We need a rolling demonstration cell for technical colleges and training workshops: a glazed cabinet with a six-axis arm and an oval track that carries small parts past a camera. The colleges teach on it and also wheel it to open days. Students will strip and rebuild the arm, so it has to be our own design, opened with hand tools. Their workshops have a lathe, a plain mill and a drill, so wearing parts must be bought or easy to make there. I expect ten cells a year. We can sell at about 120,000 euros, so parts and labour should stay under 80,000.

It must pass a 900 mm door, fit a lift 2.0 m long and 2.1 m high, and weigh no more than 450 kg. It stands indoors at 10 to 35 °C on one 230 V, 16 A outlet and draws at most 2.5 kW. The arm carries 3 kg at its flange, gripper included, and takes ISO 9409-1-31.5-4-M5 tools. The training parts are hollow, 55 x 36 x 47 mm and 20 g; at least a dozen wait within the arm's reach. Each carrier must stop and start by itself and run at 1.5 m/s all round the oval. Visitors take a finished part from the front while everything runs, and from there nothing that moves may be nearer than 850 mm. Fit two of our 40 inch screens (930 x 530 mm, 7 kg, VESA 200) and our 22 inch touch panel (VESA 100).

We have CNC and manual machining, laser and press brake, welding, coating, routers and printers. Outside we can get castings of every kind, forgings, mouldings, extrusions, gears, springs, grinding, plating and circuit boards.

---

## What a door, a lift and a visitor's hand decide

1. **Envelope.** The body is 1720 x 750 x 1860 mm. Over stop buttons, door handle and swung castor pedals it measures 1809 x 820 x 1860. By the usual rule each of four castors is rated for a third of the mass: 450 / 3 = 150 kg, so I buy braked castors of that rating. On a bump two diagonal ones can briefly carry 225 kg each, which is above their rating. A floor that lifts one castor does the same for longer, so castors rated for 225 kg must replace these before release.

2. **Frame.** A welded steel frame would need straightening, machining and coating, and a bent member could not be changed. I use 40 mm slotted aluminium profile: 40 x 40 posts and 40 x 80 rails, smooth outside. The slots also hold panes, panel clips and nuts. I expect this to be the cheaper route at ten a year; the costing must show it.

3. **Deck and arm position.** Arm and track share one 15.88 mm aluminium deck. An arm inside the oval loses: only 2 x 62 = 124 mm lies between the carriers' inner edges and the arm's foot is 170 mm square. A wider oval would still lose the tray's place. So the arm stands front right, with its axis 332 mm from the side and 229 mm from the front. Sixteen parts wait on a plate inside the oval.

4. **Hand-out.** A straight hatch would open directly onto the moving arm. Instead the arm drops a part through an 80 mm hole. It falls into a square duct under the deck and slides at 30° to a pocket behind the front panel. The duct's bore is 85.7 mm; the part's longest diagonal is √(55² + 36² + 47²) = 81 mm, so it cannot jam crosswise. Along the middle line, hand to arm is 181 + 648 + 178 = 1007 mm. A string drawn tight round the inner corners is shorter: 101 mm along the pocket's wall, 574 along the duct's top, 79 to the drop tube's rim and 131 up through the hole make 885. Fingers dipped their full 47 mm into the hole would leave only 838, so the controller's safe zone keeps them above it.

## An arm that students can take apart

5. **Lengths.** The drop hole is farthest: 524 mm out, with the wrist 218 mm above the shoulder, so √(524² + 218²) = 568 mm. A 270 mm lower arm and a forearm of √(302² + 70²) = 310 mm give 580.

6. **Torque.** Link masses are estimates. All axes have strain wave reducers, brakes and absolute encoders.
   - J1: stretched inertia is about 2.4 kg m²; the reducer's 98 N m peak gives about 40 rad/s². The motor's peak of 4.5 x 50 = 225 N m leaves enough to spin up its own rotor.
   - J2: (5.6 x 0.12 + 2.6 x 0.34 + 2 x 0.49 + 0.8 x 0.59 + 3 x 0.65) x 9.81 = 49 N m, against 63 rated. The motor gives 1.4 x 80 = 112 before losses.
   - J3: about 20 N m against 28.
   - J4: 3 kg at the flange with the wrist bent needs 3 x 9.81 x 0.072 = 2.1 N m, against 16.
   - J5: the same 2.1 N m, against 5.4.
   - J6: 3 kg carried 100 mm off the axis needs 2.9 N m, against 3.5.

7. **Drives.** J1, J2, J4 and J6 have hollow reducers with frameless motors. Cables pass through the middle of J1, J4 and J6; at J2 they leave by the bearing opposite. J1 and J2 share one drive size. A servo in line with the J3 reducer would be 100 + 49 = 149 mm long in an elbow 104 mm wide. It therefore lies in the tube that ties the lower arm's fork together, and drives by belt. J5 is belted too.

8. **Forks.** J2, J3 and J5 have a second bearing opposite the reducer. Its inner ring floats on a hard anodised trunnion, so warm links do not load the reducer endwise.

9. **Links.** The turret from solid would start as 16 kg of bar, mostly chips. Die casting tools cannot be paid off by ten a year. Base, turret, lower arm, elbow and forearm are A356 sand castings. Their walls are mostly 5 to 6.5 mm; the forearm is thicker, with 13 mm cheeks. J2's 137 N m peak puts under 3 MPa in the turret's neck, so stiffness and castability set the walls.

10. **Cables.** An outside hose would catch in a chamber 651 mm deep. The harness runs inside, with a loose coil at J1 to J5 and a slip ring at J6. Two looms meet at seven inline connectors in the lower arm, so half the arm comes off without cutting a wire.

## Carriers that stop one by one

11. **Track.** A chain would tie all carriers together. Linear motor modules drive each alone: six straight and two curved. Ten milled carriers hold magnets above and below the stator with 1 mm of air. At an estimated 0.5 kg, 30 N gives 60 m/s².

12. **Curves.** At 1.5 m/s and 156 mm radius the part feels 1.5²/0.156 = 14.4 m/s², about 1.5 g. In a 10 mm pocket alone it would tip, since its centre of mass is about 29 mm up. Two pegs 32 mm high stand inside the part. Carriers coast if the mains fail, so each has rubber bumpers.

## Keeping the arm behind the panes

13. **Guards.** Panes are 8 mm polycarbonate. The front one grows 1661 x 65e-6 x 25 = 2.7 mm from 10 to 35 °C and has 3.4 mm of room; in height it grows 912 x 65e-6 x 25 = 1.5 mm into 1.7 mm. Both glazed doors have guard locks that open only after arm and carriers have stopped. Stretched upright the arm would reach 1125 mm under a roof at 945, so the controller's safe zone keeps it 40 mm off the guards.

## Ten sets a year: how each family is made

- Profiles: sawn, drilled, tapped, anodised.
- Base, turret, lower arm, elbow, forearm: sand cast with draft and 2.5 mm stock on machined faces.
- Round arm parts: turned 6061; rotor shafts 42CrMo4; tube bushes acetal.
- Carriers, tray, fingers, side plate: milled 6061.
- Panels, channels, chute: laser-cut and bent, with few bends. Raw edges would cut students and visitors, so every sheet edge is deburred and rounded before assembly.
- Panes and roof: routed, with rims cut to 7.8 mm for the 8.2 mm slots.
- Nests, small covers, training parts: printed PA12. Arm covers: formed ABS.
- Bought: reducers, motors, bearings, belts, track modules, rails, rollers, gripper, controls, screens, locks, castors.

## From the castors up, and back down again

1. Castors, floor plate, posts; the bottom rails slide down the posts' slots.
2. Controller, wired backplate, screen strap, deck rails, deck, front screen.
3. Track, built on the bench. Carrier rollers are fixed and set from above, so any carrier comes off where it stands.
4. Arm, built from the base outward. Dowels are pressed into the links and only slide into the reducers.
5. Chute, rear wall, front pane, roof, touch panel, doors, panels.
6. Earth and stop tests, then each axis is zeroed with 4 mm pins.

For service, a locked rear door opens onto breaker and fuses.

## Verdict on each target

- 900 mm door: met, 820 mm at worst.
- Lift: met, 1809 long and 1860 high.
- 450 kg: all pieces added up come to about 400 kg; to be weighed.
- 10 to 35 °C: met for pane growth; heat in the cabinet, and in the chamber, which has no fan, to be worked out and tested.
- 230 V, 16 A: met, about 11.8 A by ratings. 2.5 kW: the ratings total 1000 + 960 + 240 + 140 = 2340 W, leaving 160 W for losses. At 90 % efficiency the two supplies alone lose 1200 / 0.9 - 1200 = 133 W; to be tested, and the track's supply limited if the cell draws more.
- 3 kg at the flange: met by static torque while the load's centre lies within about 0.1 m of it: 5.4 / (3 x 9.81) - 0.072 = 0.11 m, less a little for the wrist's own weight. At the finger tips J5's limit is about 1.5 kg: with the hand that is already 5.3 of 5.4 N m, so it is to be tested.
- Tool flange: met, four M5 on a 31.5 mm circle, 20 mm pilot, 5 mm pin.
- A dozen parts: met, 16, the farthest 469 mm from the arm's axis.
- Carriers: each driven alone, met; 1.5 m/s met by the drive's rating of about 1.95 m/s in the curves.
- 850 mm: met, 885 by the tightest path round the corners and 1007 on the middle line.
- Screens and touch panel: met, on 200 mm and 100 mm VESA holes, the screens behind 900 x 500 mm windows.
- Camera: drawn inside the oval's left end, facing the passing parts; its picture at speed is to be tested.
- Hand tools: partly met. Screwed joints come apart, but pressed bearings and the plug in the forearm need a puller, and J5's second bearing and the frameless motors are bonded in. Each cell therefore comes with a hand-worked puller and a hot-air gun to soften that bearing's bond, and a bonded motor is sold as a spare complete with its housing and shaft, at J6 also with the reducer that the shaft is pressed into. Whether this is enough must be asked of the buyer.
- Plain machines: most wearing parts are bought or easily turned or milled; hard anodising and castings must come from outside. The trunnions, which wear, are therefore stocked as finished spares.
- 80,000 euros: missed so far, since nothing is costed. Stock profile, sand castings, a shared drive size and simple panels serve it. Suppliers' prices and our own hours must be added up before any set is ordered, beginning with the track and the arm's drives.

Weak spots to be closed before release:
- The castors must be exchanged for ones rated for 225 kg.
- The arm's clearance to the guards, and the fingers' to the drop hole, depend on the safe controller, whose zones must be validated.
- The lower arm's wall beside the hub may hold a small shrinkage void; section the first casting, and have that spot chilled if it does.
- The encoder board is drawn here without its circuit, which must be designed; its plugs and its heat are still to be tested.
- Two M5 countersunk lengths are easily confused: the centre plate's 14 mm must become 16 mm, like the rollers'. The tail cap has a thin sliver, to be cut away, and the base's earth hole has a thin floor and must be shallower.

The model below has no cost sum yet, and that holds up its release.

design.py (build123d, millimetres) builds the pieces and their assembly, and ends with product, the parts list, where each made piece names the folder of its shop programs. Its other words: bodies: what moves as one, the first standing still; joins: how the copies of a body hold; joints: a tree, each at 0 in the pose drawn; stops: copies that meet at the end of a range; couples: gears, screws, belts and cables; cables: drawn only; order: each copy with the way it comes from, and how far; show: about six seconds of the product at work; yearly: how many are made in a year; spec: the ratings, loads, sizes and flows of such a product; drives: what moves each axis; tools: tool points with their payload. Part 1 of 6:

FILE: design.py
import functools
import math
from bisect import bisect
from collections import defaultdict
from itertools import accumulate
from types import SimpleNamespace as Sizes

from build123d import *


X, Y, Z = Vector(1, 0, 0), Vector(0, 1, 0), Vector(0, 0, 1)
UP = (Align.CENTER, Align.CENTER, Align.MIN)
DOWN = (Align.CENTER, Align.CENTER, Align.MAX)
CUT = Mode.SUBTRACT

# ISO metric coarse threads and their screws
PITCH = {2: 0.4, 3: 0.5, 4: 0.7, 5: 0.8, 6: 1, 8: 1.25}
CORE = {2: 1.6, 3: 2.5, 4: 3.3, 5: 4.2, 6: 5, 8: 6.8}
CLEAR = {2: 2.4, 3: 3.4, 4: 4.5, 5: 5.5, 6: 6.6, 8: 9}
CAP_HEAD = {2: 3.8, 3: 5.5, 4: 7, 5: 8.5, 6: 10, 8: 13}
CAP_KEY = {2: 1.5, 3: 2.5, 4: 3, 5: 4, 6: 5, 8: 6}
BUTTON_HEAD = {3: 5.7, 4: 7.6, 5: 9.5, 6: 10.5, 8: 14}
BUTTON_KEY = {3: 2, 4: 2.5, 5: 3, 6: 4, 8: 5}
NUT = {4: (7, 3.2), 5: (8, 4.7), 6: (10, 5.2), 8: (13, 6.8)}  # ISO 4032: across flats, height
LOCK_NUT_H = {4: 5, 5: 6.2, 6: 7, 8: 9.2}  # ISO 10511
WASHER = {4: (9, 4.3, 0.8), 5: (10, 5.3, 1), 8: (16, 8.4, 1.6)}  # ISO 7089
KEYS = {8: (2, 10, 1.2, 1), 10: (3, 16, 1.8, 1.4), 11: (4, 16, 2.5, 1.8)}  # DIN 6885 A, by shaft: width, length, depth in shaft and in hub
STUD = Sizes(d=5, length=10, flange=6.5, flange_h=1, neck=2)  # ISO 13918 PT
EARTH_STUD = Sizes(d=5, length=12, flange=12, flange_h=1.5, neck=2.5)  # its flange is wider than the toothed washer
TOOTHED = {3: (6, 3.2, 0.4), 4: (8, 4.3, 0.5), 5: (10, 5.3, 0.8)}  # DIN 6798 A
SPRING_WASHER = {3: (6.2, 3.1, 0.8), 4: (7.6, 4.1, 0.9), 5: (9.2, 5.1, 1.2)}  # DIN 127 B, pressed flat
LUG = {3: Sizes(t=0.5, reach=6.5, barrel=2.8, high=6), 4: Sizes(t=0.8, reach=9, barrel=3.6, high=8), 5: Sizes(t=1, reach=13, barrel=6, high=12)}
LENGTHS = (8, 10, 12, 14, 16, 18, 20, 25, 30)
SUNK_HEAD = 2.24  # times the thread, ISO 10642
LEAD = 0.5  # lead-in chamfer of bores and spigots
PILOT_PLAY = 0.04  # off the spigot
SLIP = 0.02  # off a journal whose inner ring floats (g6)
HARD_COAT = 0.03  # what hard anodising adds to a diameter
BOND_GAP = 0.04  # for retaining compound
PRESS = 0.02  # on the shaft
SNUG = 0.008  # on a journal that takes an inner ring (m5)
TIGHT = 0.03  # off a bore that takes an outer ring (N7)
DOWEL = 6
DRAFT = 1.5
STOCK = 2.5  # on cast faces that are machined
SHEET, HEAVY_SHEET, BRACKET_T = 1.52, 2.28, 3.04
BEND_R = {SHEET: 2, HEAVY_SHEET: 3, BRACKET_T: 4}

# ---------------------------------------------------------------- the cell's sizes

WIDTH, DEPTH, HEIGHT, DECK = 1720, 750, 1860, 891
BAR, RAIL_H, POST_CHAMFER, CAP_T = 40, 80, 30, 3
IN_X, IN_Y = WIDTH / 2 - BAR, DEPTH / 2 - BAR
MID_X, MID_Y = IN_X + BAR / 2, IN_Y + BAR / 2
# Profile series 40, slot 8; a closed slot has a thin skin
SLOT, SLOT_LIP, SLOT_W, SLOT_DEEP, SLOT_SKIN, BAR_WALL = 8.2, 4.5, 20, 12.2, 1.8, 2.2
END_TAP, POST_TAP, KEY_HOLE, STRIP_L = 18, 28, 7, 70
CASTOR = Sizes(d=100, width=32, height=128, plate=(100, 85, 3), holes=(80, 60), trail=38, hub=44, axle=10, sheet=2.5, race=64, race_h=10)
CASTORS_AT = (1540, 590)
FLOOR_T, DECK_T, PANE_T = 6.35, 15.88, 8
PANE_IN, PAD = 10.5, (50, 7, 2.5)  # a pane stops short of its slot's floor, on foam pads, so that it can grow when warm
PANE_RIM = (13, 7.8)  # width and thickness of the rim that stands in the slots
FLOOR = CASTOR.height + FLOOR_T
UNDER_DECK, ROOF = DECK - DECK_T, HEIGHT - RAIL_H
LEVELS = (FLOOR + BAR, DECK - BAR, HEIGHT - BAR)  # middles of the rails
LOW_H, LOW_Z = DECK - FLOOR - 2 * RAIL_H, (DECK + FLOOR) / 2  # the cabinet's openings
HIGH_H, HIGH_Z = ROOF - DECK, (ROOF + DECK) / 2  # the chamber's openings
FLOOR_SCREWS = (-660, -220, 220, 660), (-200, 200)
BEARER, BEARER_X, BEARER_Y = (1440, 31.75, 63.5, 4.76), (-680, -340, 0, 340, 680), IN_Y - 18
DECK_SLOT, DECK_SLOT_AT, DECK_HOLE, DECK_HOLE_AT = (127, 40), (735, 96), 16, (727, 198)
RISER, RISER_X, RISER_TOP_Y = (60, 22), 765, IN_Y - 14  # cable ways behind the rear wall
TRIM = 2  # of rubber on the edges that cables pass

# Panels and doors
GAP_ROUND, PANEL_IN, BLOCK, BLOCK_SCREW = 3, 3, (20, 8, 20), 11
PANEL_X, FRONT_FOOT_X, SIDE_X, CORNER_SCREW = (-550, 0, 550), (-550, -200, 200, 550), (-250, 250), 20
REAR_EDGE, REAR_X, REAR_FLANGE, CAM_SLOT = -330, (-590, -360), 30, (84, 6)  # the fixed panel beside the service door
SCREEN, SCREEN_Z, WALL_SCREEN_Z = (900, 500), 521, 1482
TV, TV_BACK, TV_VESA = (930, 530, 22), (620, 380, 68), 200  # VESA 200 M6
REMOTE_EYE, REMOTE_Z = (30, 9), 241
MOUTH, MOUTH_X, MOUTH_Z = (195, 137), -570, 519
CHUTE_SLOPE, CHUTE_LIP, CHUTE_DEEP, CHUTE_TOP, CHUTE_FLANGE, CHUTE_SCREWS = 15, 65, 215, 145, 34, 140  # the pocket behind the mouth
DUCT = Sizes(side=88.9, wall=1.6, corner=3.2, slope=30, turn=28, ahead=20, flange=(215, 130), screws=(150, 110), notch=(340, 160))  # passes a part any way up
DROP_X, DROP_HOLE, DROP_L = 135, 80, 124  # inside the oval, where the arm lets a part go
STRAP_W, STRAP_FOOT, STRAP_SCREWS = 260, 40, 200
DOOR_W, DOOR_FLANGE, FAN_PANEL, FANS_AT = 2 * (IN_Y - GAP_ROUND), 12, (690, 22), [(-90, -130), (90, -130)]
LOUVRE, LOUVRE_GRID, LOUVRES, LOUVRE_X = (100, 14, 5), (135, 33.4), (4, 14), 12
FAN = Sizes(side=120, depth=25, holes=105, hole=4.3, flange=4, bore=115.6, hub=42, blades=7)
HINGE = Sizes(height=85, leaf=37, t=8, knuckle=15, pin=6, screws=50)
HINGE_Y, LOW_HINGES, HIGH_HINGES = IN_Y - GAP_ROUND / 2, 440, 615
HINGE_SCREW = MID_Y - HINGE_Y
LOCK_D, LOCK_Y = 19, -290
HANDLE, KNOB = (64, 28, 12), (44, 13, 5)  # length, height, thickness of the grip
CAM_LOCK = Sizes(barrel=16, grip=16.4, reach=53, cam=3, key=(2.3, 7.8), door=SHEET)
STILE_LOCK = Sizes(barrel=44, grip=BAR + 0.5, reach=32, cam=4, key=(7, 7), door=BAR)
SWITCH, SWITCH_Y, SWITCH_SCREWS, DOOR_STOP = (120, 44, 32), -240, 90, (24, 14, 14)
BOLT = Sizes(d=10, out=11, stroke=10, collar=(14, 4), guide=6, z=18)
TONGUE = Sizes(foot=(60, 24, 4), blade=(28, 5), hole=11.5, screws=40)
LIGHT, LIGHT_X, LIGHT_SCREWS = (700, 30, 16), 410, 660
HMI, HMI_BACK, HMI_AT, HMI_VESA = (524, 326, 20), (480, 280, 26), (-550, 1615), 100  # VESA 100 M4
HMI_PLATE = (140, 4.76)

# Rear wall
WALL_Y, WALL_FEET, WALL_SCREWS, WALL_FOOT_Y = 300, (33, 68), (-660, -220, 220, 660), 20
WALL_SLOT, WALL_X, WALL_SLOTS_Z = (181, 32), 660, (1245, 1391, 1540, 1685)
FIELD_BLOCK, FIELD_Z, FIELD_SCREWS = (198, 55, 22), (1467, 1617), 170
READER, READER_AT, READER_SCREWS = (95, 18, 30), (680, 1203), 70
WALL_CAMERA, WALL_CAMERA_AT, WALL_ARM, WALL_ARM_SCREWS = (55, 50, 45), (510, 1190), (50, 85, 34), 28

CONTROLLER, CONTROLLER_AT, CONTROLLER_FEET = (442, 449, 310), (550, -10), (380, 390)
BACKPLATE_W, BACKPLATE_X, BACKPLATE_SCREWS, EARTH_AT = 700, -70, (-300, 0, 300), (320, 120)
DIN_RAIL, DIN_L, DIN_Z, DIN_SCREWS = (35, 27, 7.5, 1), 620, (380, 640), (-290, 0, 290)  # EN 60715 TH 35-7.5
DEVICES = {  # rail, place along it, width, height, depth
    "Breaker": (0, 250, 36, 85, 70), "Terminal block": (0, 180, 60, 55, 45), "Supply 24 V": (0, 90, 63, 125, 115), "Supply 48 V": (0, -30, 110, 125, 150),
    "Contactor": (0, -140, 45, 78, 90), "Earth terminals": (0, -255, 70, 55, 45),
    "Network switch": (1, 200, 30, 100, 80), "Control computer": (1, 50, 142, 100, 91), "Safety controller": (1, -160, 45, 100, 115)}
CONTACTOR_PITCH = 50
BUTTON_D, INLET_D = 22, 24
REAR_STOP_AT, SIDE_STOP_AT, INLET_AT, ISOLATOR_AT = (-600, 220), (230, 220), (-600, -200), (-600, 0)
EARTH_STUDS = {"Front panel": (560, 150), "Lower rear panel": (-420, -200), "Upper rear panel": (RISER_X, -350), "Fan panel": (-200, 150), "Louvred door": (298, 0),
               "Service door": (260, 0), "Rear wall": (-660, 150)}
FLOOR_EARTH_AT, DECK_EARTH_AT = (180, 215), (200, 230)

# Track: x along it, heights from the top of its plate
TRACK_AT, STRAIGHT, MODULE, MODULES = (-93, 50), 820, 250, (-250, 0, 250)
PLINTH_R, PLINTH_T, PLINTH_H, PLINTH_X = 100, 9.525, 95.25, (-330, 140, 330)  # the middle screw stands clear of the duct
PLATE_R, TRACK_T, TRACK_HOLE, TRACK_HOLE_AT, FEED_HOLE = 141, 12.7, 30, (-150, 10), 15
TRACK_Z = DECK + PLINTH_H + TRACK_T
STATOR_R, STATOR_H, STATOR_SCREW_R, MODULE_SCREWS, FACE_SCREWS = (123, 175), 31, 131, (-90, 90), (-100, 0, 100)
GUIDE_R, GUIDE_W, GUIDE_H, VEE_Z, VEE, GUIDE_X, CURVE_SCREWS = 92, 10, 20, 17, 3, (-363, -120, 120, 363), (-35, 35)
END_SCREW, END_DOWEL, MODULE_DOWELS, TRACK_DOWEL, DOWEL_UP = 12, 26, 220, 4, 6
DOWEL_DEEP, DOWEL_SLOT, GUIDE_GAP = 11, 2, 0.2
ROLLER_D, ROLLER_OFF, ROLLER_PITCH, ROLLER_POST = 22, 16.5, 28, (12, 10)  # the post: diameter, flats
ROLLER_BACK = (3.2, 6)  # a loose roller is drawn so far off the rail, outward or inward
ECCENTRIC = Sizes(d=8, throw=0.5, flats=11, head=2)
OILER, OILER_OFF, OILER_X, FELT = (12, 15, 13), 12, (0, 15), Sizes(size=(5, 8), y=-2.5, z=(-23, -9), press=0.3, travel=2)  # one for each edge of the rail
AIR_GAP, MAGNET, MAGNET_R, MAGNET_SCREWS = 1, (50, 28, 4), 160, 36
CARRIER_W, CARRIER_R, CARRIER_ARMS, CARRIER_WEB, FLAG, FLAG_SCREWS = 55, (62, 144, 186), (6.5, 8), 6, (50, 4, 18), 30
BUMPER = Sizes(d=8, height=8, stud=(3, 6), tap=8, r=(67, 181))  # two on each side of a carrier; on a curve the inner ones alone meet
NEST, NEST_R, POCKET, POCKET_PLAY, TRAY_LEAD = (62, 46, 26), 157, 10, 0.6, (3, 30)  # lead-in: depth, angle
PEG, PEG_LEAD, NEST_SCREWS, NEST_SEAT = (12, 25), (7, 20), 20, 6
PART, PART_WINDOW, PART_WALL, PART_FOOT = (55, 36, 47), (22, 16, 20), 2, 1
CARRIER_PITCH, REAR_ROW, FRONT_ROW = 77, (-384, 6), (77, 3)  # first place, count
CENTRE_R, CENTRE_T, CENTRE_LIFT, CENTRE_POSTS = 67, 6.35, 45, [(x, y) for x in (-440, -20, 380) for y in (-35, 35)]
TRAY, TRAY_AT, TRAY_GRID, TRAY_SCREWS = (272, 184, 18), (329, -3), (66, 44), [(-99, -22), (99, 22)]
CAMERA, CAMERA_SCREWS, LENS = (36, 34, 40), 20, (20, 10)
STAND, STAND_AT, STAND_LOW, STAND_FOOT, STAND_SCREWS = (130, 50, 46), (-414, -30), 16, 32, (25, 105)
SHROUD, SHROUD_T = (104, 80, 115), 1.6
SENSOR, SENSOR_AT, SENSOR_POST, SENSOR_SCREWS = (78, 30, 24), (-80, -52), (25.4, 19.05, 12.7), 14
ARM_AT, ARM_TURN = (528, -146), 225

# ---------------------------------------------------------------- the arm's sizes

SHOULDER_Z, ARM_L, ELBOW_RISE, FOREARM_L, FLANGE_L = 290, 270, 70, 302, 72
POSE = dict(J1=-75, J2=45, J3=-31, J4=0, J5=62, J6=0)
TRAVEL = dict(J1=(-170, 170), J2=(-110, 110), J3=(-110, 70), J4=(-190, 190), J5=(-120, 120), J6=(-400, 400))

# Strain wave units: z = 0 is the flange's face on the input side, the output looks up
UNIT_25 = Sizes(od=115, flange=9, pcd=102, n=12, screw=4, body=90, depth=27.5, top=17, out_z=21, out_d=76, out_pcd=57, out_n=12, out_m=4,
                bore=29, shaft=35, tip=22, in_end=-33.5, in_d=42, in_pcd=35.5)
UNIT_17 = Sizes(od=84, flange=7, pcd=74, n=12, screw=3, body=64, depth=28.5, top=16, out_z=20, out_d=54, out_pcd=40, out_n=12, out_m=3,
                bore=19, shaft=24, tip=21, in_end=-35.5, in_d=32, in_pcd=25.5)
FLAT_20 = Sizes(od=74, flange=7, pcd=66, n=8, screw=3, body=57, depth=8, top=17, out_z=20, out_d=48, out_pcd=36, out_n=8, out_m=4,
                bore=0, shaft=14, tip=18, in_end=-29, in_d=10, in_pcd=0)
FLAT_14 = Sizes(od=56, flange=5, pcd=49, n=6, screw=3, body=40, depth=3, top=12.5, out_z=15, out_d=33, out_pcd=22, out_n=6, out_m=3,
                bore=0, shaft=12, tip=14, in_end=-17.5, in_d=8, in_pcd=0)
FLAT_14_HOLLOW = Sizes(**{**vars(FLAT_14), "bore": 9, "in_end": -4, "in_d": 16, "out_n": 4})
OUT_START = {4: 22.5, 6: 30, 8: 22.5, 12: 15}  # angle of the first output screw
OUT_PILOT, OUT_PIN, OUT_PIN_L = 3, 5, {3: 8, 4: 10}  # depth of a link's pilot; depth of the output's hole for the dowel that clocks it, and that dowel's length
OUT_PIN_UP, OUT_PIN_PLAY = 4, 0.02  # the dowel stands so far out of its link; the units are ordered with its hole as a slip fit (E7)
WAVE_ROOM, WAVE_PRESS = 1.5, 0.2  # a can's rear wall is so much thicker than its bearing; a wave washer stands so much higher than its room
FLAT, HUB_WALL, RING_SCREW = 0.5, 1.25, (2, 4)  # of a rotor shaft's stem, the brake's hub and the encoder's ring
LUG_AT, TIE_AT, TIE_TOWARD = 155, 200, dict(J1=270, J2=250)  # angles of the tapped holes in a can's rear face, and of the ties' loops
BOARD_T, READER_GAP = 1.6, 6
STEADY_GAP, STEADY_T, BUSH = 1, 1.9, Sizes(wall=3, flange=3, length=5, play=0.2, end_play=1.5, lip=0.2, flare=3.5)
SLIP_RING, MOTOR_PLUG, TUBE_SLOT, TUBE_MOUTH = Sizes(d=12.5, length=14, rotor=8), (5, 8, 10), (1.6, 3), 0.3


def hollow_drive(unit, **sizes):
    """A frameless motor, bearing, brake and encoder stacked behind a hollow unit, with their heights."""
    d = Sizes(unit=unit, **sizes)
    d.stack_top = min(unit.in_end - 1, -unit.depth - 1.5 - d.coil)
    d.stack_end = d.stack_top - d.stack
    d.floor = min(d.stack_end - d.coil, d.hub_end - 3) - 1.5
    d.rear = d.floor - WAVE_ROOM - d.bearing[2]
    d.bearing_z = d.rear + d.wave_h
    d.flats, d.flats_end = d.bearing[0] - 2 * FLAT, d.bearing_z + 0.3
    d.brake_end = d.rear - d.brake_l
    d.reader_end = d.brake_end - READER_GAP - BOARD_T
    d.post_end = d.reader_end - STEADY_GAP
    d.shaft_end = d.brake_end - 5.5
    return d


LARGE = hollow_drive(UNIT_25, motor=85, stack=13, coil=5.5, rim=2.2, gap=63, rotor=51, collar=54, hub_end=-49.5, can=95, can_flange=3, lead_r=37, lead=6, pigtail=0,
                     bearing=(25, 37, 7), hole=20.5, brake=56, brake_l=14, brake_pcd=48, brake_m=3, tube=19.05, tube_wall=0.9,
                     wave=(36.6, 30.6, 0.4), wave_h=1.5, lug_r=38.5, lug_m=4, taps=(LUG_AT, TIE_AT))
MEDIUM = hollow_drive(UNIT_17, motor=60, stack=10, coil=4.5, rim=1.8, gap=43, rotor=33, collar=37, hub_end=-47.5, can=68, can_flange=3, lead_r=27, lead=5, pigtail=0,
                      bearing=(17, 26, 5), hole=14, brake=45, brake_l=12, brake_pcd=37, brake_m=3, tube=12.7, tube_wall=0.7,
                      wave=(25.6, 21.4, 0.3), wave_h=1.4, lug_r=27, lug_m=4, taps=(LUG_AT,))
SMALL = hollow_drive(FLAT_14_HOLLOW, motor=40, stack=8, coil=3.6, rim=1.5, gap=25.5, rotor=17, collar=19, hub_end=-17.1, can=43.5, can_flange=2, lead_r=17.2, lead=3, pigtail=42,
                     bearing=(10, 19, 5), hole=6, brake=30, brake_l=12, brake_pcd=25.5, brake_m=2, tube=5, tube_wall=0.5,
                     wave=(18.6, 15.3, 0.25), wave_h=1, lug_r=18.2, lug_m=3, taps=(LUG_AT,))
SEAT_PLAY = 0.05  # of a can in its link
# Each axis is mastered at zero, where a pin drops through a hole in one link into a hole in the next; on J4 and J6 the holes take the two pins of a bridge
ZERO = Sizes(d=4, depth=6, J1=(81.5, -30), J2=56, J3=45, J4=7, J5=32, J6=6)

# Belt drives: heights from the middle plane of the link
ELBOW_BELT = Sizes(unit=FLAT_20, unit_z=70, centres=135, motor_z=68, square=60, stator=52, brake=28, encoder=20, pilot=50, pcd=70, m=4, shaft=11, shaft_l=30,
                   plate=(104, 72, 4.76), slots=(88, 28), plate_m=4, pitch=3, teeth=30, od=27.9, depth=1.2, rim=32, width=9, back=1.2, pulley_z=79.5, hub=20, hub_l=7, grub=4)
WRIST_BELT = Sizes(unit=FLAT_14, unit_z=40, centres=90, motor_z=40, square=40, stator=40, brake=25, encoder=17, pilot=30, pcd=46, m=3, shaft=8, shaft_l=17.5,
                   plate=(46, 62, 3.04), slots=(16, 54), plate_m=3, pitch=2, teeth=36, od=22.4, depth=0.75, rim=26, width=6, back=0.7, pulley_z=44, hub=16, hub_l=5, grub=3)
TENSION = 3  # length of the motor plates' slots

# The harness, all. Its bundle at each tie and grip: diameter, and each cable's place in it
LEADS = {"J2": 5, "J3": 4, "J4": 4, "bus": 4, "J5": 3, "J6": 3, "tool": 3}
PACKS = {12: {"bus": (0, 4), "J5": (-3, 2.3), "tool": (3, 2.3), "J6": (0, 0.5), "J4": (-3.8, -1.1), "J3": (3.8, -1.1), "J2": (0, -3.5)},
         11: {"bus": (0, 3.5), "J5": (-2.8, 1.4), "tool": (2.8, 1.4), "J6": (0, 0), "J4": (-2.8, -2.1), "J3": (2.8, -2.1)},
         9.5: {"bus": (0.2, 2.7), "J5": (-2.9, 1.3), "tool": (3.2, 0.8), "J6": (1.6, -1.8), "J4": (-1.9, -2)},
         8: {"bus": (0, 2), "J5": (-2.4, -0.6), "tool": (2.5, -0.4), "J6": (0.3, -2.5)},
         6.5: {"bus": (0, 1.75), "tool": (1.5, -0.9), "J6": (-1.5, -0.9)}}
TIE = Sizes(strap=(3.6, 1.2), head=(6.4, 8.8, 4.6), eye=(8.8, 4.4, 1.8), reach=9, rise=3.8)  # reach and rise: from the eye's middle and back to the bundle's skin
TIE_POSTS = {"Base tie post": 30, "Elbow tie post": 60}
CABLE_GRIP = Sizes(length=6, flange=2.5, t=1.5, squeeze=0.2)
# The harness parts in the lower arm, at a row of connectors that are slim enough to pass the cable tubes
BREAK = Sizes(d=7, length=30, at=(104, 12), start=-8, z=10.5, pitch=8, width=10, foot=3, screws=66, mouth=6.4)
BREAK_ROW = ("J3", "J3 bus", "J4", "J5", "bus", "J6", "tool")

# Base
FOOT, FOOT_T, FOOT_HOLES, FOOT_DOWEL = 170, 14, 136, (52, 76)
FOOT_PIN_UP, FOOT_PIN_DEEP = 8, 9  # the deck's dowels stand so high; depth of their hole and slot in the foot
COLUMN_R, BASE_H, BASE_WALL, J1_SEAT, WELL_R = 86, 160, 6, 140, 77
BOX_L, BOX_W, BOX_H, BOX_ROUND, BOX_EDGE = 200, 124, 150, 45, 6
PORT, PORT_Z, PORT_PLATE, PORT_SCREWS, PORT_T = (88, 66), 55, (118, 94), (104, 80), 1.9
PORT_SOCKETS, SOCKET_HOLE, SIGNAL_HOLE, BUTTON_HOLE = [(-26, 14), (26, 14)], 25, 16, 12  # power and signals differ in shell and key
BUTTON_AT, BUTTON_GUARD, BATTERY_AT = (0, 22), (18, 9), (0, -20)
BASE_EARTH_AT, PORT_EARTH_AT = (0, 56), (-8, -3)
CELL, CELL_Z, HOLDER, HOLDER_SCREWS = (14.5, 50.5), 14, (57, 18, 23), 36  # size AA
PCB, PCB_HOLES, PCB_AT, PCB_LIFT = (76, 30), (68, 22), (0, -16), 30
STOP_R, STOP_PIN, BUFFER, STOP_BLOCK, STOP_SUNK = 68, 10, (15, 12), (23, 8, 70.5), 8  # the block: length, width, radius of its middle
BUFFER_GRIP = 0.3  # the sleeve is stretched 3 % over its pin

# Swing plate and turret
SWING_R, SWING_Z, SWING_T, SWING_PILOT, SWING_PCD = 91, 161, 11, 80, 166
SWING_SCREWS, SWING_DOWEL = (0, 60, 120, 180, 240, 300), 90
DISC_R, DISC_RIM, DISC_TOP, SCREW_PAD = 102, 11, 25, 9
NECK, NECK_R, NECK_BLEND, TURRET_WALL = (100, 92), 20, 12, 6.5
BARREL_R, J2_SEAT, TURRET_SIDE = 62, 50, 53
J2_BEARING, J3_BEARING, J5_BEARING = (80, 100, 10), (60, 78, 10), (40, 52, 7)  # 6816, 6812, 6808
CLAMP = Sizes(lap=4, pcd=11, rim=20, t=3.04, screws=6, nip=0.1, room=1)  # lap, pcd and rim: off or over the outer ring's size; the ring stands proud by the nip
J5_BORE = J5_BEARING[1] + 0.02  # H7: this ring is too thin to be pressed, and is bonded

# Lower arm: x along it, z outward from its middle plane
ARM_R = (64, 46)
FORK, ARM_FLOOR, ARM_RIM, ARM_WALL, PLATE_T = 54, 60, 84, 6, 10
CROSS, CROSS_R, CROSS_BORE = (100, 84), 26, 68
CROSS_AT = ARM_L - ELBOW_BELT.centres
CROSS_SCREWS, CROSS_DRAFT = (84, 26), 1
DAMPER, DAMPER_STUD = 16, (5, 7)
DAMPERS = [(20, -90, -13, 24), (20, 90, 13, 24), (25, 0, -8, 22), (20, 90, -16, FORK)]  # height, side of the cross tube, place across and along it
TRUNNION = Sizes(wall=4, flange=9, t=4, pcd=9, screws=6, play=1)  # flange, pcd and play: over the journal's size
COVER_POSTS, POST_L, COVER_T, SEAM_GAP = (54, 205), 20, 2.5, 0.4
TRAY_TIES, TRAY_EARTH_AT = {11: (56, 34.5), 9.5: (192, 16)}, (135, -37)
COVER_ROWS = [(0, 0.8), (5, 1.6), (10, 4), (15, 9), (19, 16), (21.5, 24), (22.5, 32)]  # height, inset from the arm's outline

# Elbow: x along the forearm, y up, z across. Rows: x, bottom, top, sides, fullness, parting
ELBOW_ROWS = [(-54, -12, 121, -49, 49, 4.5, 0), (-30, -14, 123, -50, 50, 4.5, 0), (0, -16, 125, -50, 50, 4.5, 0), (35, -12, 125, -50, 50, 4.5, 0),
              (70, 7, 123, -50, 50, 4, 0), (100, 18, 121, -49, 49, 3.4, 0), (132, 22, 118, -48, 48, 2.8, 0)]
ELBOW_END = 14
ELBOW_TIE_AT, ELBOW_TIE_SEAT = (-12, 27), 12
ELBOW_R, ELBOW_SIDE, ELBOW_INSIDE, ELBOW_WALL, J4_SEAT, J4_WALL = 51, 52, 42, 5, 126, 12
SEAM_AT, SEAM_ANGLE, SEAM_SCREWS = (104, 108), 22, [(x, y) for x in (62, 125) for y in (-39, 39)]

# Forearm and wrist: from the wrist's centre
J4_FACE = J4_SEAT + MEDIUM.can_flange + UNIT_17.out_z - FOREARM_L
BELL_R, BELL_END, WAIST_R, J4_WEB = 47, J4_SEAT + 1 - FOREARM_L, 32, 7
WRIST_R, WRIST_BACK, CHEEK, GAP, GAP_END, GAP_R = 34, -122, 40, 27, -60, 9.5
BAY, BAY_X, PLUG = (49, 45), -91.5, (52, 4)
WRIST_SCREWS = [(-48, -24), (-48, 24)]
WRIST_COVER_H, WRIST_COVER_R, WRIST_COVER_T, WRIST_COVER_SEAT = 21, 6, 2, 15
CHEEK_TIE_AT, CHEEK_EARTH_AT = (-56, 12), (-56, -13)
TILT_R, TILT_SIDE, TILT_TAIL, J6_SEAT = 31, 26, -38, 48
TRUNNION_BORE, TRUNNION_SPIGOT, TRUNNION_PCD = 22, (28.5, 3.5), 34.5
TAIL_CAP, TAIL_SCREWS = 12, 52
# ISO 9409-1-31.5-4-M5
TOOL_D, TOOL_PCD, TOOL_PILOT, TOOL_DOWEL, TOOL_SINK = 40, 31.5, 20, 5, 4.3
J6_FACE = J6_SEAT + SMALL.can_flange + FLAT_14.out_z
ADAPTER_L, ADAPTER_NECK, ADAPTER_D = 52, 56, 66
ADAPTER_PORT = Sizes(m=5, z=8, seat=10, sunk=0.5)  # a spare way for a lead, closed by a screw
GRIPPER_PANEL = Sizes(size=(36, 28), z=36, deep=1)
GRIPPER, GRIPPER_SCREWS, JAW, JAW_AT, JAW_STROKE = (58, 76, 84), (42, 30), (14, 10, 14), 10, 8
FINGER, FINGER_SCREWS, GRIP, FINGER_SHOULDER = (14, 5, 46), 7, 18, (4, 8)


# ---------------------------------------------------------------- features that recur

def face(origin, z, x):
    """A place whose z axis is the outward normal of a face."""
    return Plane(origin, x_dir=x, z_dir=z).location


def polar(r, angle):
    return r * math.cos(math.radians(angle)), r * math.sin(math.radians(angle))


def bolt_circle(pcd, n, start=0):
    return [polar(pcd / 2, start + 360 * k / n) for k in range(n)]


def corners(length, width, x=0, y=0):
    return [(x + a * length / 2, y + b * width / 2) for a in (-1, 1) for b in (-1, 1)]


def output_holes(unit):
    return bolt_circle(unit.out_pcd, unit.out_n, OUT_START[unit.out_n])


def output_pin(unit):
    return [polar(unit.out_pcd / 2, OUT_START[unit.out_n] + 180 / unit.out_n)]


def dowel_seat(d):
    """A through hole that alone holds its dowel (m6) is reamed under size."""
    return d - PRESS


def flipped(spots):
    """As they lie when seen from behind."""
    return [(x, -y) for x, y in spots]


def profile(points, plane=Plane.XY):
    """A closed outline. A third number rounds that corner, or chamfers it if it is negative."""
    with BuildSketch(plane) as outline:
        Polygon(*[p[:2] for p in points], align=None)
        for x, y, size in (p for p in points if len(p) > 2):
            corner = outline.vertices().sort_by_distance((x, y, 0))[0]
            fillet(corner, size) if size > 0 else chamfer(corner, -size)
    return outline.sketch


def turned(points):
    """A body of revolution about z from (radius, z) corners."""
    with BuildPart() as part:
        revolve(profile(points, Plane.XZ), Axis.Z)
    return part.part


def ring(outside, inside, z0, z1, edge=0):
    e = (-edge,) if edge else ()
    i = e if inside else ()
    return turned([(inside / 2, z0, *i), (outside / 2, z0, *e), (outside / 2, z1, *e), (inside / 2, z1, *i)])


def slab(length, width, z0, z1, r=0, x=0, y=0):
    with BuildPart() as part:
        with BuildSketch(Plane.XY.offset(z0)):
            with Locations((x, y)):
                RectangleRounded(length, width, r) if r else Rectangle(length, width)
        extrude(amount=z1 - z0)
    return part.part


def drafted(sketch, half, angle=DRAFT):
    """Both ways from the parting plane in which the sketch lies."""
    with BuildPart() as part:
        extrude(sketch, half, both=True, taper=angle)
    return part.part


def tapped(d, depth):
    Hole(d / 2, depth)
    Hole(CORE[d] / 2, depth + 3 * PITCH[d])


def seat(*steps):
    """A stepped bore from (diameter, depth) pairs, with a lead-in at its mouth."""
    points, above = [(0, 0), (steps[0][0] / 2 + LEAD, 0)], LEAD
    for d, depth in steps:
        points += [(d / 2, -above), (d / 2, -depth)]
        above = depth
    add(turned(points + [(0, -above)]), mode=CUT)


def faced(size, height=12):
    """Takes the stock off a face."""
    Box(size, size, height, align=UP, mode=CUT)


def sunk(d, depth):
    add(turned([(0, 0), (SUNK_HEAD * d / 2, 0), (CLEAR[d] / 2, (CLEAR[d] - SUNK_HEAD * d) / 2), (CLEAR[d] / 2, -depth), (0, -depth)]), mode=CUT)


def strip(points, t, plane):
    """The section of a bent sheet: one face runs through the points, the other lies t to its left."""
    p, r = [Vector(*q) for q in points], BEND_R[t]
    lefts = [Z.cross(b - a).normalized() for a, b in zip(p, p[1:])]
    near, far = [], []
    for q, m, n in zip(p, lefts[:1] + lefts, lefts + lefts[-1:]):
        turn, o = m.cross(n).Z, q + (m + n) * (t / (1 + m.dot(n)))
        near.append((q.X, q.Y, r + t * (turn > 0)) if turn else (q.X, q.Y))
        far.append((o.X, o.Y, r + t * (turn < 0)) if turn else (o.X, o.Y))
    return profile(near + far[::-1], plane)


def pan(length, width, depth):
    """A sheet with four flanges and open corners; z = 0 is its outer face."""
    with BuildPart() as part:
        for plane, across, along in ((Plane.XZ, length, width), (Plane.YZ, width, length)):
            extrude(strip([(across / 2, -depth), (across / 2, 0), (-across / 2, 0), (-across / 2, -depth)], SHEET, plane), along / 2 - BEND_R[SHEET] - SHEET, both=True)
    return part.part


def section(x, y0, y1, z0, z1, n, mid, slope):
    """A full-cornered outline across x, whose halves lean in from the parting at mid."""
    y, half, edges = (y0 + y1) / 2, (y1 - y0) / 2, []
    for high in (z1 - mid, z0 - mid):
        lean = min(slope * abs(high), 0.6 * half)
        turns = [k * math.pi / 400 for k in range(401)]
        rise = [abs(math.sin(t)) ** (2 / n) if 0 < k < 400 else 0 for k, t in enumerate(turns)]
        fine = [Vector(x, y + (half - lean * r) * math.copysign(abs(math.cos(t)) ** (2 / n), math.cos(t)), mid + high * r) for t, r in zip(turns, rise)]
        run = [0, *accumulate((b - a).length for a, b in zip(fine, fine[1:]))]
        spots = [(bisect(run, s := run[-1] * k / 12) - 1, s) for k in range(1, 12)]
        points = [fine[0], *(fine[i] + (fine[i + 1] - fine[i]) * ((s - run[i]) / (run[i + 1] - run[i])) for i, s in spots), fine[-1]]
        ways = [Vector(0, -lean, way * high).normalized() * (run[-1] / 12) for way in (1, -1)]
        edges.append(Edge.make_spline(points, ways, parameters=list(range(13)), scale=False))
    return Wire(edges)


def even(rows, count=30):
    """Rows at even steps, on curves that pass through the given ones without overshooting."""
    steps = [math.hypot(b[0] - a[0], max(abs(v - u) for u, v in zip(a[1:5], b[1:5]))) for a, b in zip(rows, rows[1:])]
    rates = [[(v - u) / h for u, v in zip(a, b)] for a, b, h in zip(rows, rows[1:], steps)]
    slopes = [rates[0], *([2 * p * q / (p + q) if p * q > 0 else 0 for p, q in zip(a, b)] for a, b in zip(rates, rates[1:])), rates[-1]]
    out = []
    for i in range(count):
        s, k = i * sum(steps) / (count - 1), 0
        while k < len(steps) - 1 and s > steps[k]:
            s, k = s - steps[k], k + 1
        t, h = s / steps[k], steps[k]
        out.append([(1 + 2 * t) * (1 - t) ** 2 * a + t * (1 - t) ** 2 * h * p + t * t * (3 - 2 * t) * b + t * t * (t - 1) * h * q
                    for a, b, p, q in zip(rows[k], rows[k + 1], slopes[k], slopes[k + 1])])
    return out


def lofted(rows, edge, wall=0):
    """A smooth body along x whose first end is flat with a round edge; with wall, the room inside it."""
    rows = [(x, y0 + wall, y1 - wall, z0 + wall, z1 - wall, n, mid) for x, y0, y1, z0, z1, n, mid in rows]
    (x, y0, y1, z0, z1, n, mid), r = rows[0], edge - wall
    end = [(x + wall + r * (1 - math.sqrt(1 - f * f)), y0 + (e := r * (1 - f)), y1 - e, z0 + e, z1 - e, n, mid) for f in (0.45, 0.7, 0.87, 0.97, 1)]
    return Solid.make_loft([section(*row, math.tan(math.radians(DRAFT))) for row in even(end + rows[1:])])


# ---------------------------------------------------------------- standard parts

def make_screw(kind, d, length):
    shank = [(0, -length), (d / 2, -length, -0.1 * d)]
    if kind == "Screw":
        top, key = d, CAP_KEY[d]
        head = [(d / 2, 0), (CAP_HEAD[d] / 2, 0), (CAP_HEAD[d] / 2, top, -0.08 * d)]
    elif kind == "Button screw":
        top, key = 0.55 * d, BUTTON_KEY[d]
        head = [(d / 2, 0), (BUTTON_HEAD[d] / 2, 0), (BUTTON_HEAD[d] / 2, 0.08 * d), (0.4 * BUTTON_HEAD[d], 0.36 * d), (0.42 * d, top)]
    elif kind == "Sunk screw":
        top, key = 0, BUTTON_KEY[d]
        head = [(d / 2, (1 - SUNK_HEAD) * d / 2), (SUNK_HEAD * d / 2, 0)]
    else:
        top, key, head = 0, d / 2, [(d / 2, 0)]
    with BuildPart() as screw:
        add(turned(shank + head + [(0, top)]))
        with BuildSketch(Plane.XY.offset(top)):
            RegularPolygon(key / 2, 6, major_radius=False)
        extrude(amount=-0.35 * d, mode=CUT)
    return screw.part


def make_nut(d):
    return make_spacer(d, NUT[d][1], NUT[d][0])


def make_washer(d):
    return ring(*WASHER[d][:2], 0, WASHER[d][2])


def make_lock_nut(d):
    with BuildPart() as nut:
        add(make_nut(d))
        add(ring(0.94 * NUT[d][0], d, NUT[d][1], LOCK_NUT_H[d]))
    return nut.part


def make_spacer(d, length, flats):
    with BuildPart() as spacer:
        with BuildSketch():
            RegularPolygon(flats / 2, 6, major_radius=False)
            Circle(d / 2, mode=CUT)
        extrude(amount=length)
    return spacer.part


def make_weld_stud(s):
    root = s.d / 2 - 0.33 * PITCH[s.d]
    return turned([(0, 0), (s.flange / 2, 0), (s.flange / 2, s.flange_h, -0.25), (root, s.flange_h), (root, s.neck), (s.d / 2, s.neck),
                   (s.d / 2, s.length, -0.6 * PITCH[s.d]), (0, s.length)])


def make_dowel(d, length):
    return ring(d, 0, 0, length, 0.1 * d)


def make_key(shaft):
    width, length = KEYS[shaft][:2]
    with BuildPart() as key:
        with BuildSketch():
            SlotOverall(length, width)
        extrude(amount=width)
    return key.part


def key_seat(shaft, end):
    """The floor of the keyway in a shaft that ends at z = end."""
    _, length, depth, _ = KEYS[shaft]
    return face((shaft / 2 - depth, 0, end - math.copysign(1.5 + length / 2, end)), X, Z)


def ball_row(bore, outside, width, play=0):
    return ring(outside - 1, bore + 0.22 * (outside - bore) - 2 * play, 0.3 * width - play, 0.7 * width + play)


def make_bearing_inner(bore, outside, width):
    with BuildPart() as inner:
        add(ring(bore + 0.32 * (outside - bore), bore, 0, width))
        add(ball_row(bore, outside, width, 0.05), mode=CUT)
    return inner.part


def make_bearing_outer(bore, outside, width):
    with BuildPart() as outer:
        add(ring(outside, bore + 0.32 * (outside - bore) + 0.2, 0, width, 0.3))
        add(ball_row(bore, outside, width))
    return outer.part


def make_standoff(d, length, flats):
    with BuildPart() as post:
        with BuildSketch():
            RegularPolygon(flats / 2, 6, major_radius=False)
        extrude(amount=length)
        Cylinder(d / 2, 1.5 * d, align=DOWN)
        with Locations((0, 0, length)):
            Hole(d / 2, 2.5 * d)
    return post.part


def tie_axis(bundle):
    """The bundle runs along x, beside the screw."""
    return 0, TIE.reach + bundle / 2, TIE.rise + bundle / 2


def make_cable_tie(bundle):  # drawn tight, with its tail cut off
    (width, t), (head_w, head_l, head_h), (eye, hole, eye_t) = TIE.strap, TIE.head, TIE.eye
    with BuildPart() as tie:
        add(ring(eye, 0, 0, eye_t))
        add(slab(head_w, eye, 0, eye_t, y=eye / 2))
        add(slab(head_w, head_l, 0, head_h, 1, y=(eye + head_l) / 2))
        with Locations(face(tie_axis(bundle), X, Y)):
            Cylinder(bundle / 2 + t, width)
            Hole(bundle / 2)
        Hole(hole / 2)
    return tie.part


def make_cable_grip(hole, bundle):
    """Squeezes the bundle in the mouth of a bore, and covers the bore's edge."""
    g, r = CABLE_GRIP, (hole + CABLE_GRIP.squeeze) / 2
    return turned([(bundle / 2, g.t, 1), (hole / 2 + g.flange, g.t), (hole / 2 + g.flange, 0), (r, 0), (r, -g.length, -LEAD), (bundle / 2, -g.length, 1)])


def break_seat(name):
    """The end of a connector that looks toward the base."""
    return face((BREAK.start, (BREAK_ROW.index(name) - (len(BREAK_ROW) - 1) / 2) * BREAK.pitch, BREAK.z), X, Y)


def make_harness_connector():
    with BuildPart() as pair:
        add(ring(BREAK.d, 0, 0, BREAK.length, LEAD))
        add(ring(BREAK.d + 1, BREAK.d - 1, BREAK.length / 2, BREAK.length / 2 + 0.5), mode=CUT)
    return pair.part


def make_connector_clip():
    b = BREAK
    with BuildPart() as clip:
        add(slab(b.width, b.screws + b.width, 0, b.foot, 2))
        add(slab(b.width, len(BREAK_ROW) * b.pitch + 1, 0, b.z + b.d / 3))
        with Locations(*[break_seat(name) for name in BREAK_ROW]):
            Cylinder(b.d / 2 + 0.02, b.length, align=UP, mode=CUT)
            add(slab(b.mouth, b.d, 0, b.length, y=b.d / 2), mode=CUT)
        with Locations(*bolt_circle(b.screws, 2, 90)):
            Hole(CLEAR[4] / 2)
    return clip.part


# ---------------------------------------------------------------- the arm's drives, all

def make_reducer_housing(unit):
    with BuildPart() as case:
        add(ring(unit.body, unit.shaft + 0.9, -unit.depth, unit.top, LEAD))
        add(ring(unit.od, unit.body - 2, 0, unit.flange))
        with Locations((0, 0, 2)):
            Cylinder(unit.out_d / 2 + 0.45, unit.out_z, align=UP, mode=CUT)
        with Locations(*bolt_circle(unit.pcd, unit.n)):
            Hole(CLEAR[unit.screw] / 2)
    return case.part


def make_reducer_output(unit):
    with BuildPart() as disc:
        add(ring(unit.out_d, unit.shaft + 0.9, 2.3, unit.out_z, LEAD))
        with Locations((0, 0, unit.out_z)):
            with Locations(*output_holes(unit)):
                Hole(unit.out_m / 2, 2 * unit.out_m)
            with Locations(*output_pin(unit)):
                Hole((unit.out_m + OUT_PIN_PLAY) / 2, OUT_PIN)
    return disc.part


def make_reducer_input(unit):
    with BuildPart() as shaft:
        add(ring(unit.shaft, unit.bore, -unit.depth - 0.4, unit.tip))
        add(ring(unit.in_d, unit.bore, unit.in_end, -unit.depth - 0.4))
        if unit.in_pcd:
            with Locations(face((0, 0, unit.in_end), -Z, X)), Locations(*bolt_circle(unit.in_pcd, 6)):
                Hole(1.5, 5)
        if not unit.bore:
            add(key_seat(unit.in_d, unit.in_end) * make_key(unit.in_d), mode=CUT)
    return shaft.part


def can_tap(d, angle):
    """On a can's rear face, with x outward."""
    return Rot(0, 0, angle) * face((d.lug_r, 0, d.rear), -Z, X)


def make_motor_can(d):
    """Pilots the reducer, holds the stator, and carries brake and encoder. The rear bearing floats in a plain bore."""
    u, bore = d.unit, (d.bearing[1] + SLIP) / 2
    stator = (d.motor + BOND_GAP) / 2
    pilot = [(u.body / 2 + 0.02, 0, -LEAD), (u.body / 2 + 0.02, -u.depth - 1), (stator, -u.depth - 1, -LEAD)] if u.body > d.motor else [(stator, 0, -LEAD)]
    with BuildPart() as can:
        add(turned(pilot + [(stator, d.stack_end), (d.motor / 2 - d.rim + 0.5, d.stack_end), (d.motor / 2 - d.rim + 0.5, d.floor),
                            (bore, d.floor), (bore, d.rear, -0.3), (d.can / 2, d.rear, -1), (d.can / 2, -d.can_flange), (u.od / 2, -d.can_flange), (u.od / 2, 0)]))
        with Locations(*bolt_circle(u.pcd, u.n)):
            Hole(CLEAR[u.screw] / 2, d.can_flange)
        with Locations((0, 0, d.floor)):
            with Locations(*bolt_circle(d.brake_pcd, 3)):
                Hole(d.brake_m / 2, d.floor - d.rear)
            with Locations((-d.lead_r, 0)):
                Hole(d.lead / 2 + 0.25, d.floor - d.rear)
        with Locations(*[can_tap(d, angle) for angle in d.taps]):
            tapped(d.lug_m, d.floor - d.rear + 2 * PITCH[d.lug_m])
    return can.part


def make_wave_washer(d):
    """Lies on the brake and presses the bearing's outer ring."""
    (outside, inside, t), rise = d.wave, d.wave_h + WAVE_PRESS - d.wave[2]
    rims = [Edge.make_spline([(*polar(size / 2, a), rise * math.sin(math.radians(1.5 * a)) ** 2) for a in range(0, 360, 15)], periodic=True) for size in (outside, inside)]
    with BuildPart() as washer:
        extrude(Face.make_surface_from_curves(*rims), t, dir=Z)
    return washer.part


def stem_bore(d):
    """Two flats drive what slides on the rotor shaft's stem."""
    with BuildSketch(Plane.XY.offset(d.shaft_end)) as bore:
        Circle(d.bearing[0] / 2)
        Rectangle(d.bearing[0], d.flats + SLIP, mode=Mode.INTERSECT)
    extrude(bore.sketch, d.rear - d.shaft_end + WAVE_ROOM, mode=CUT)

def make_rotor_shaft(d):
    u, journal = d.unit, (d.bearing[0] + SNUG) / 2
    if u.in_pcd:  # sits on the input end and is screwed to it
        nose = [(d.hole / 2, u.in_end), (u.in_d / 2 + 0.02, u.in_end), (u.in_d / 2 + 0.02, u.in_end + 4, -LEAD), (d.collar / 2, u.in_end + 4, -LEAD)]
    else:  # pressed into the wave generator
        nose = [(d.hole / 2, u.in_end + 12), ((u.bore + PRESS) / 2, u.in_end + 12, -LEAD), ((u.bore + PRESS) / 2, u.in_end), (d.collar / 2, u.in_end, -0.3)]
    seat_r, stem = (d.rotor - BOND_GAP) / 2, (d.bearing[0] - PILOT_PLAY) / 2
    shoulder = d.bearing_z + d.bearing[2]
    with BuildPart() as shaft:
        add(turned(nose + [(d.collar / 2, d.stack_top), (seat_r, d.stack_top), (seat_r, d.hub_end, -LEAD), (journal + 1, d.hub_end), (journal + 1, shoulder),
                           (journal, shoulder), (journal, d.flats_end + 0.5), (stem, d.flats_end), (stem, d.shaft_end, -0.3), (d.hole / 2, d.shaft_end)]))
        for a in (-1, 1):
            add(slab(d.bearing[0], 2 * FLAT, d.shaft_end, d.flats_end, y=a * d.bearing[0] / 2), mode=CUT)
        if u.in_pcd:
            with Locations((0, 0, u.in_end)), Locations(*bolt_circle(u.in_pcd, 6)):
                Hole(CLEAR[3] / 2, u.in_end - d.hub_end)
    return shaft.part


def make_stator(d):
    with BuildPart() as stator:
        add(ring(d.motor, d.gap, d.stack_end, d.stack_top))
        add(ring(d.motor - 2 * d.rim, d.gap + 1, d.stack_end - d.coil, d.stack_top + d.coil, 1))
        with Locations((-d.lead_r, 0, d.stack_end - 1)):  # the phase leads, ending in a keyed socket or, as a pigtail, in a plug
            Cylinder(d.lead / 2, d.stack_end - 1 - d.rear + d.pigtail, align=DOWN)
    return stator.part


def make_motor_plug(d):
    """z = 0 is the end of the pigtail."""
    with BuildPart() as plug:
        add(slab(*MOTOR_PLUG[:2], 4 - MOTOR_PLUG[2], 4, 1))
        Cylinder(d.lead / 2, 4, align=UP, mode=CUT)
    return plug.part


def make_rotor(d):
    return ring(d.gap - 1, d.rotor, d.stack_end, d.stack_top)


def make_brake_body(d):
    with BuildPart() as brake:
        add(ring(d.brake, d.bearing[0] + 0.32 * (d.bearing[1] - d.bearing[0]) + 1, d.brake_end, d.rear, 0.3))
        add(ring(d.brake_pcd - 2 * d.brake_m + 1, 0, d.rear - 5.2, d.rear - 1.8), mode=CUT)
        with Locations((0, 0, d.rear)), Locations(*bolt_circle(d.brake_pcd, 3)):
            Hole(CLEAR[d.brake_m] / 2)
    return brake.part


def make_brake_disc(d):
    """The hub stands between the bearing's inner ring and the encoder's ring."""
    with BuildPart() as disc:
        add(ring(d.bearing[0] + 2 * HUB_WALL, 0, d.brake_end - 1, d.bearing_z))
        add(ring(d.brake_pcd - 2 * d.brake_m, 0, d.rear - 5, d.rear - 2))
        stem_bore(d)
    return disc.part


def ring_size(d):
    return d.brake_pcd - 2 * d.brake_m - 1


def ring_screws(d, r):
    return [face((0, a * r, d.brake_end - 3), Y * a, X) for a in (-1, 1)]


def make_encoder_ring(d):
    """It is pushed home against the brake's hub, which sets the reading gap, and two set screws lock it on the flats."""
    with BuildPart() as scale:
        add(ring(ring_size(d), 0, d.shaft_end + 0.5, d.brake_end - 1))
        stem_bore(d)
        with Locations(*ring_screws(d, ring_size(d) / 2)):
            Hole(RING_SCREW[0] / 2, ring_size(d) / 2)
    return scale.part


def make_encoder_reader(d):
    with BuildPart() as reader:
        add(ring(d.brake, d.bearing[0] + 1, d.reader_end, d.reader_end + BOARD_T))
        with Locations((0, 0, d.brake_end)), Locations(*bolt_circle(d.brake_pcd, 3)):
            Cylinder(d.brake_m, d.brake_end - d.post_end, align=DOWN)  # metal posts, right through the board
            Hole(CLEAR[d.brake_m] / 2, d.brake_end - d.post_end)
        add(slab(d.lead, d.lead + 1, d.reader_end - 3, d.reader_end, x=-d.brake_pcd / 2))  # keyed socket, whose plug passes the cable tubes
    return reader.part


def spider(d, hub, hole):
    """Three arms that sit on the encoder's posts."""
    with BuildPart() as plate:
        with BuildSketch(Plane.XY.offset(d.post_end)):
            Circle(hub / 2)
            with PolarLocations(d.brake_pcd / 4, 3):
                SlotCenterToCenter(d.brake_pcd / 2, 2.6 * d.brake_m)
            Circle(hole / 2, mode=CUT)
            with Locations(*bolt_circle(d.brake_pcd, 3)):
                Circle(CLEAR[d.brake_m] / 2, mode=CUT)
        extrude(amount=-STEADY_T)
    return plate.part


def bush_seat(d):
    return round(d.tube + 2 * BUSH.wall)


def make_tube_steady(d):
    """Carries the bush in which the free end of a cable tube turns."""
    return spider(d, bush_seat(d) + 2 * BUSH.flange + 1, bush_seat(d))


def make_tube_bush(d):
    """Its bell mouth is narrower than the tube, and keeps the bundle off the tube's edge. Its flange is shut in between the steady and the encoder."""
    b, r, top = BUSH, (bush_seat(d) + 2 * PRESS) / 2, d.reader_end - 0.1
    bore, throat, step = (d.tube + b.play) / 2, tube_bore(d) / 2 - b.lip, d.post_end - b.length - b.end_play
    end = step - 1 - b.flare
    return turned([(bore, top, -LEAD), (r + b.flange, top), (r + b.flange, d.post_end), (r, d.post_end), (r, end, -0.3), (throat, end, b.flare), (throat, step, -0.3), (bore, step)])


def make_slip_ring(d):
    s = SLIP_RING
    with BuildPart() as case:
        add(spider(d, s.d + 3, d.tube + 1.5))
        add(ring(s.d, 0, d.post_end - s.length, d.post_end - 1))
        add(ring(s.rotor + 0.1, 0, d.post_end - s.length + 2, d.post_end - 0.9), mode=CUT)
    return case.part


def make_slip_ring_rotor(d):
    """Its sleeve takes the free end of the cable tube, dry; two lugs stand in the tube's slot."""
    s, top, bore = SLIP_RING, d.post_end - 0.95, (d.tube + 0.1) / 2
    floor, end = top - BUSH.length, d.post_end - s.length + 2.05
    with BuildPart() as rotor:
        add(slab(d.tube + 1, TUBE_SLOT[0] - 0.1, floor, floor + TUBE_SLOT[1]))
        with Locations((0, 0, top)):
            Hole(tube_bore(d) / 2, BUSH.length)
        add(turned([(bore, top, -LEAD), (s.rotor / 2, top), (s.rotor / 2, end), (0, end), (0, floor), (bore, floor)]))
    return rotor.part


def tube_bore(d):
    return d.tube - 2 * d.tube_wall


def tube_length(d, link):
    return round(d.unit.out_z + link - d.post_end + BUSH.length)


def make_cable_tube(d, link):
    """Lines the spinning bore; link is the thickness of the piece that it is bonded in."""
    with BuildPart() as tube:
        add(ring(d.tube, tube_bore(d), 0, tube_length(d, link)))
        if d.pigtail:  # the slot that turns the slip ring
            Box(2 * d.tube, *TUBE_SLOT, align=UP, mode=CUT)
        else:
            chamfer(tube.edges().filter_by(GeomType.CIRCLE).group_by(SortBy.RADIUS)[0], TUBE_MOUTH)
    return tube.part


def make_servo_stator(b):
    with BuildPart() as case:
        add(slab(b.square, b.square, -6, 0, b.square / 12))
        add(slab(b.square, b.square, -b.stator, -6, b.square / 4))
        add(ring(b.pilot, 0, 0, 2.5))
        with Locations(*bolt_circle(b.pcd, 4, 45)):
            Hole(b.m / 2, 6)
        add(ring(b.square / 2 + 1, 0, -b.stator + 6, -8), mode=CUT)
        Hole(b.shaft / 2 + 0.1)
    return case.part


def make_servo_rotor(b):
    with BuildPart() as rotor:
        add(ring(b.shaft, 0, -b.stator + 0.5, b.shaft_l, LEAD))
        add(ring(b.square / 2, 0, -b.stator + 6.3, -8.3))
        add(key_seat(b.shaft, b.shaft_l) * make_key(b.shaft), mode=CUT)
    return rotor.part


def make_servo_brake(b):
    return slab(b.square - 1, b.square - 1, -b.stator - b.brake, -b.stator, b.square / 4)


def make_servo_encoder(b):
    end = -b.stator - b.brake - b.encoder
    with BuildPart() as cap:
        add(ring(b.square - 4, 0, end, end + b.encoder, 1.5))
        add(slab(10, 14, end - 2, end, 1))  # keyed socket for power, brake and feedback
    return cap.part


def make_motor_plate(b):
    length, width, t = b.plate
    with BuildPart() as plate:
        with BuildSketch():
            RectangleRounded(length, width, 6)
            Circle(b.pilot / 2 + 0.15, mode=CUT)
            with Locations(*bolt_circle(b.pcd, 4, 45)):
                Circle(CLEAR[b.m] / 2, mode=CUT)
            with Locations(*corners(*b.slots)):
                SlotCenterToCenter(TENSION, CLEAR[b.plate_m], mode=CUT)
        extrude(amount=t)
    return plate.part


def grub_z(b):
    return b.width + 3 + b.hub_l / 2


def make_pulley(b, bore):
    with BuildPart() as pulley:
        with BuildSketch(Plane.XY.offset(1)):
            Circle(b.od / 2)
            with PolarLocations(b.od / 2, b.teeth):
                Rectangle(2 * b.depth, 0.6 * b.pitch, mode=CUT)
        extrude(amount=b.width + 1)
        add(ring(b.rim, 0, 0, 1))
        add(ring(b.rim, 0, b.width + 2, b.width + 3))
        add(ring(b.hub, 0, b.width + 3, b.width + 3 + b.hub_l))
        Hole(bore / 2)
        Box(bore / 2 + KEYS[bore][3], KEYS[bore][0], b.width + 3 + b.hub_l, align=(Align.MIN, *UP[1:]), mode=CUT)
        with Locations(face((0, b.hub / 2, grub_z(b)), Y, X)):
            Hole(b.grub / 2, b.hub / 2)
    return pulley.part


def make_belt(b):
    with BuildPart() as belt:
        with BuildSketch(Plane.XY.offset(1.5)):
            with Locations((-b.centres / 2, 0)):
                SlotCenterToCenter(b.centres, b.od + 2 * b.back)
                SlotCenterToCenter(b.centres, b.od, mode=CUT)
        extrude(amount=b.width)
    return belt.part


# ---------------------------------------------------------------- base

J1_FACE = face((0, 0, J1_SEAT), Z, X)
PORT_FACE = face((-BOX_L, 0, PORT_Z), -X, -Y)
FOOT_FACE = face((0, 0, 0), -Z, X)


@functools.cache
def base_outside():
    """As cast, parted at y = 0."""
    back, low = -BOX_L - STOCK - 1, -STOCK - 1.5
    with BuildPart() as box:
        add(drafted(profile([(back, low + 0.5), (-20, low + 0.5), (-20, BOX_H), (back, BOX_H, BOX_ROUND)], Plane.XZ), BOX_W / 2, 1))
        fillet([e for e in box.edges() if abs(e.center().Y) > BOX_W / 2 - 1 and e.center().Z > 20 and e.center().X < -30], BOX_EDGE)
    with BuildPart() as base:
        add(turned([(0, low - 2), (COLUMN_R - 3, low + 2), (COLUMN_R - 3, 6), (COLUMN_R, 6), (COLUMN_R, BASE_H + STOCK), (0, BASE_H + STOCK + 4)]))
        add(drafted(profile([(-FOOT / 2, low), (FOOT / 2, low), (FOOT / 2, FOOT_T, 3), (-FOOT / 2, FOOT_T, 3)], Plane.XZ), FOOT / 2, 1) & slab(FOOT + 2, FOOT + 2, -10, 20, 14))
        add(box.part)
    return base.part


@functools.cache
def base_room():
    """The sand core, with its prints below, above and behind."""
    inner, bore, back = COLUMN_R - BASE_WALL, LARGE.can / 2 - STOCK, -BOX_L + 12
    with BuildPart() as room:
        extrude(profile([(back, BASE_WALL, 4), (-50, BASE_WALL), (-50, BOX_H - BASE_WALL - 1), (back, BOX_H - BASE_WALL - 1, BOX_ROUND - 8)], Plane.XZ), BOX_W / 2 - BASE_WALL, both=True)
        add(ring(2 * COLUMN_R, 0, J1_SEAT - 20, BASE_H), mode=CUT)
        add(turned([(0, -34), (inner - 6, -30), (inner - 6, 9), (inner, 14, 4), (inner, J1_SEAT - 12, 6), (bore, J1_SEAT - 12), (bore, J1_SEAT + STOCK),
                    (WELL_R - STOCK, J1_SEAT + STOCK), (WELL_R - STOCK, BASE_H + 30), (0, BASE_H + 34)]))
        with Locations(PORT_FACE):
            add(slab(*PORT, -20, 30, 10))
    return room.part


def foot_slot(place=Pos()):
    """For the second dowel. It points at the first one's hole, so that the pins' pitch may stray."""
    x, y = FOOT_DOWEL
    with BuildSketch(place) as outline:
        with Locations((-x, -y)):
            SlotCenterToCenter(DOWEL_SLOT, DOWEL, rotation=math.degrees(math.atan2(y, x)))
    return outline.sketch


def make_base():
    with BuildPart() as base:
        add(base_outside())
        add(base_room(), mode=CUT)
        with Locations(FOOT_FACE):
            faced(500)
            with Locations(*corners(FOOT_HOLES, FOOT_HOLES)):
                Hole(8 / 2, FOOT_T + 1)
            with Locations(FOOT_DOWEL):
                Hole(DOWEL / 2, FOOT_PIN_DEEP)
        extrude(foot_slot(FOOT_FACE), -FOOT_PIN_DEEP, mode=CUT)
        with Locations(PORT_FACE):
            faced(250)
            with Locations(*corners(*PORT_SCREWS)):
                tapped(4, 8)
            with Locations(BASE_EARTH_AT):
                tapped(5, 9)
        with Locations((0, 0, BASE_H)):
            faced(200)
            seat((2 * WELL_R, BASE_H - J1_SEAT))
            with Locations(polar(*ZERO.J1)):
                Hole(ZERO.d / 2, ZERO.depth)
        with Locations(J1_FACE):
            seat((LARGE.can + SEAT_PLAY, 13))
            with Locations(*bolt_circle(UNIT_25.pcd, UNIT_25.n)):
                Hole(UNIT_25.screw / 2, 13)
        extrude(stop_outline(J1_SEAT - STOP_SUNK, BOND_GAP), BASE_H, mode=CUT)
    return base.part


def stop_outline(z, play=0):
    length, width, r = STOP_BLOCK
    with BuildSketch(Plane.XY.offset(z)) as outline:
        with Locations((-r, 0)):
            SlotOverall(length + play, width + play)
    return outline.sketch


def make_stop_block():
    """Keyed into the floor and the wall of the well, so that the swing plate's pin meets it in shear."""
    with BuildPart() as block:
        extrude(stop_outline(0), STOP_SUNK + BASE_H - J1_SEAT)
    return block.part


PORT_HOLES = corners(*PCB_HOLES, *PCB_AT) + [(BATTERY_AT[0] + x, BATTERY_AT[1]) for x, _ in bolt_circle(HOLDER_SCREWS, 2)]
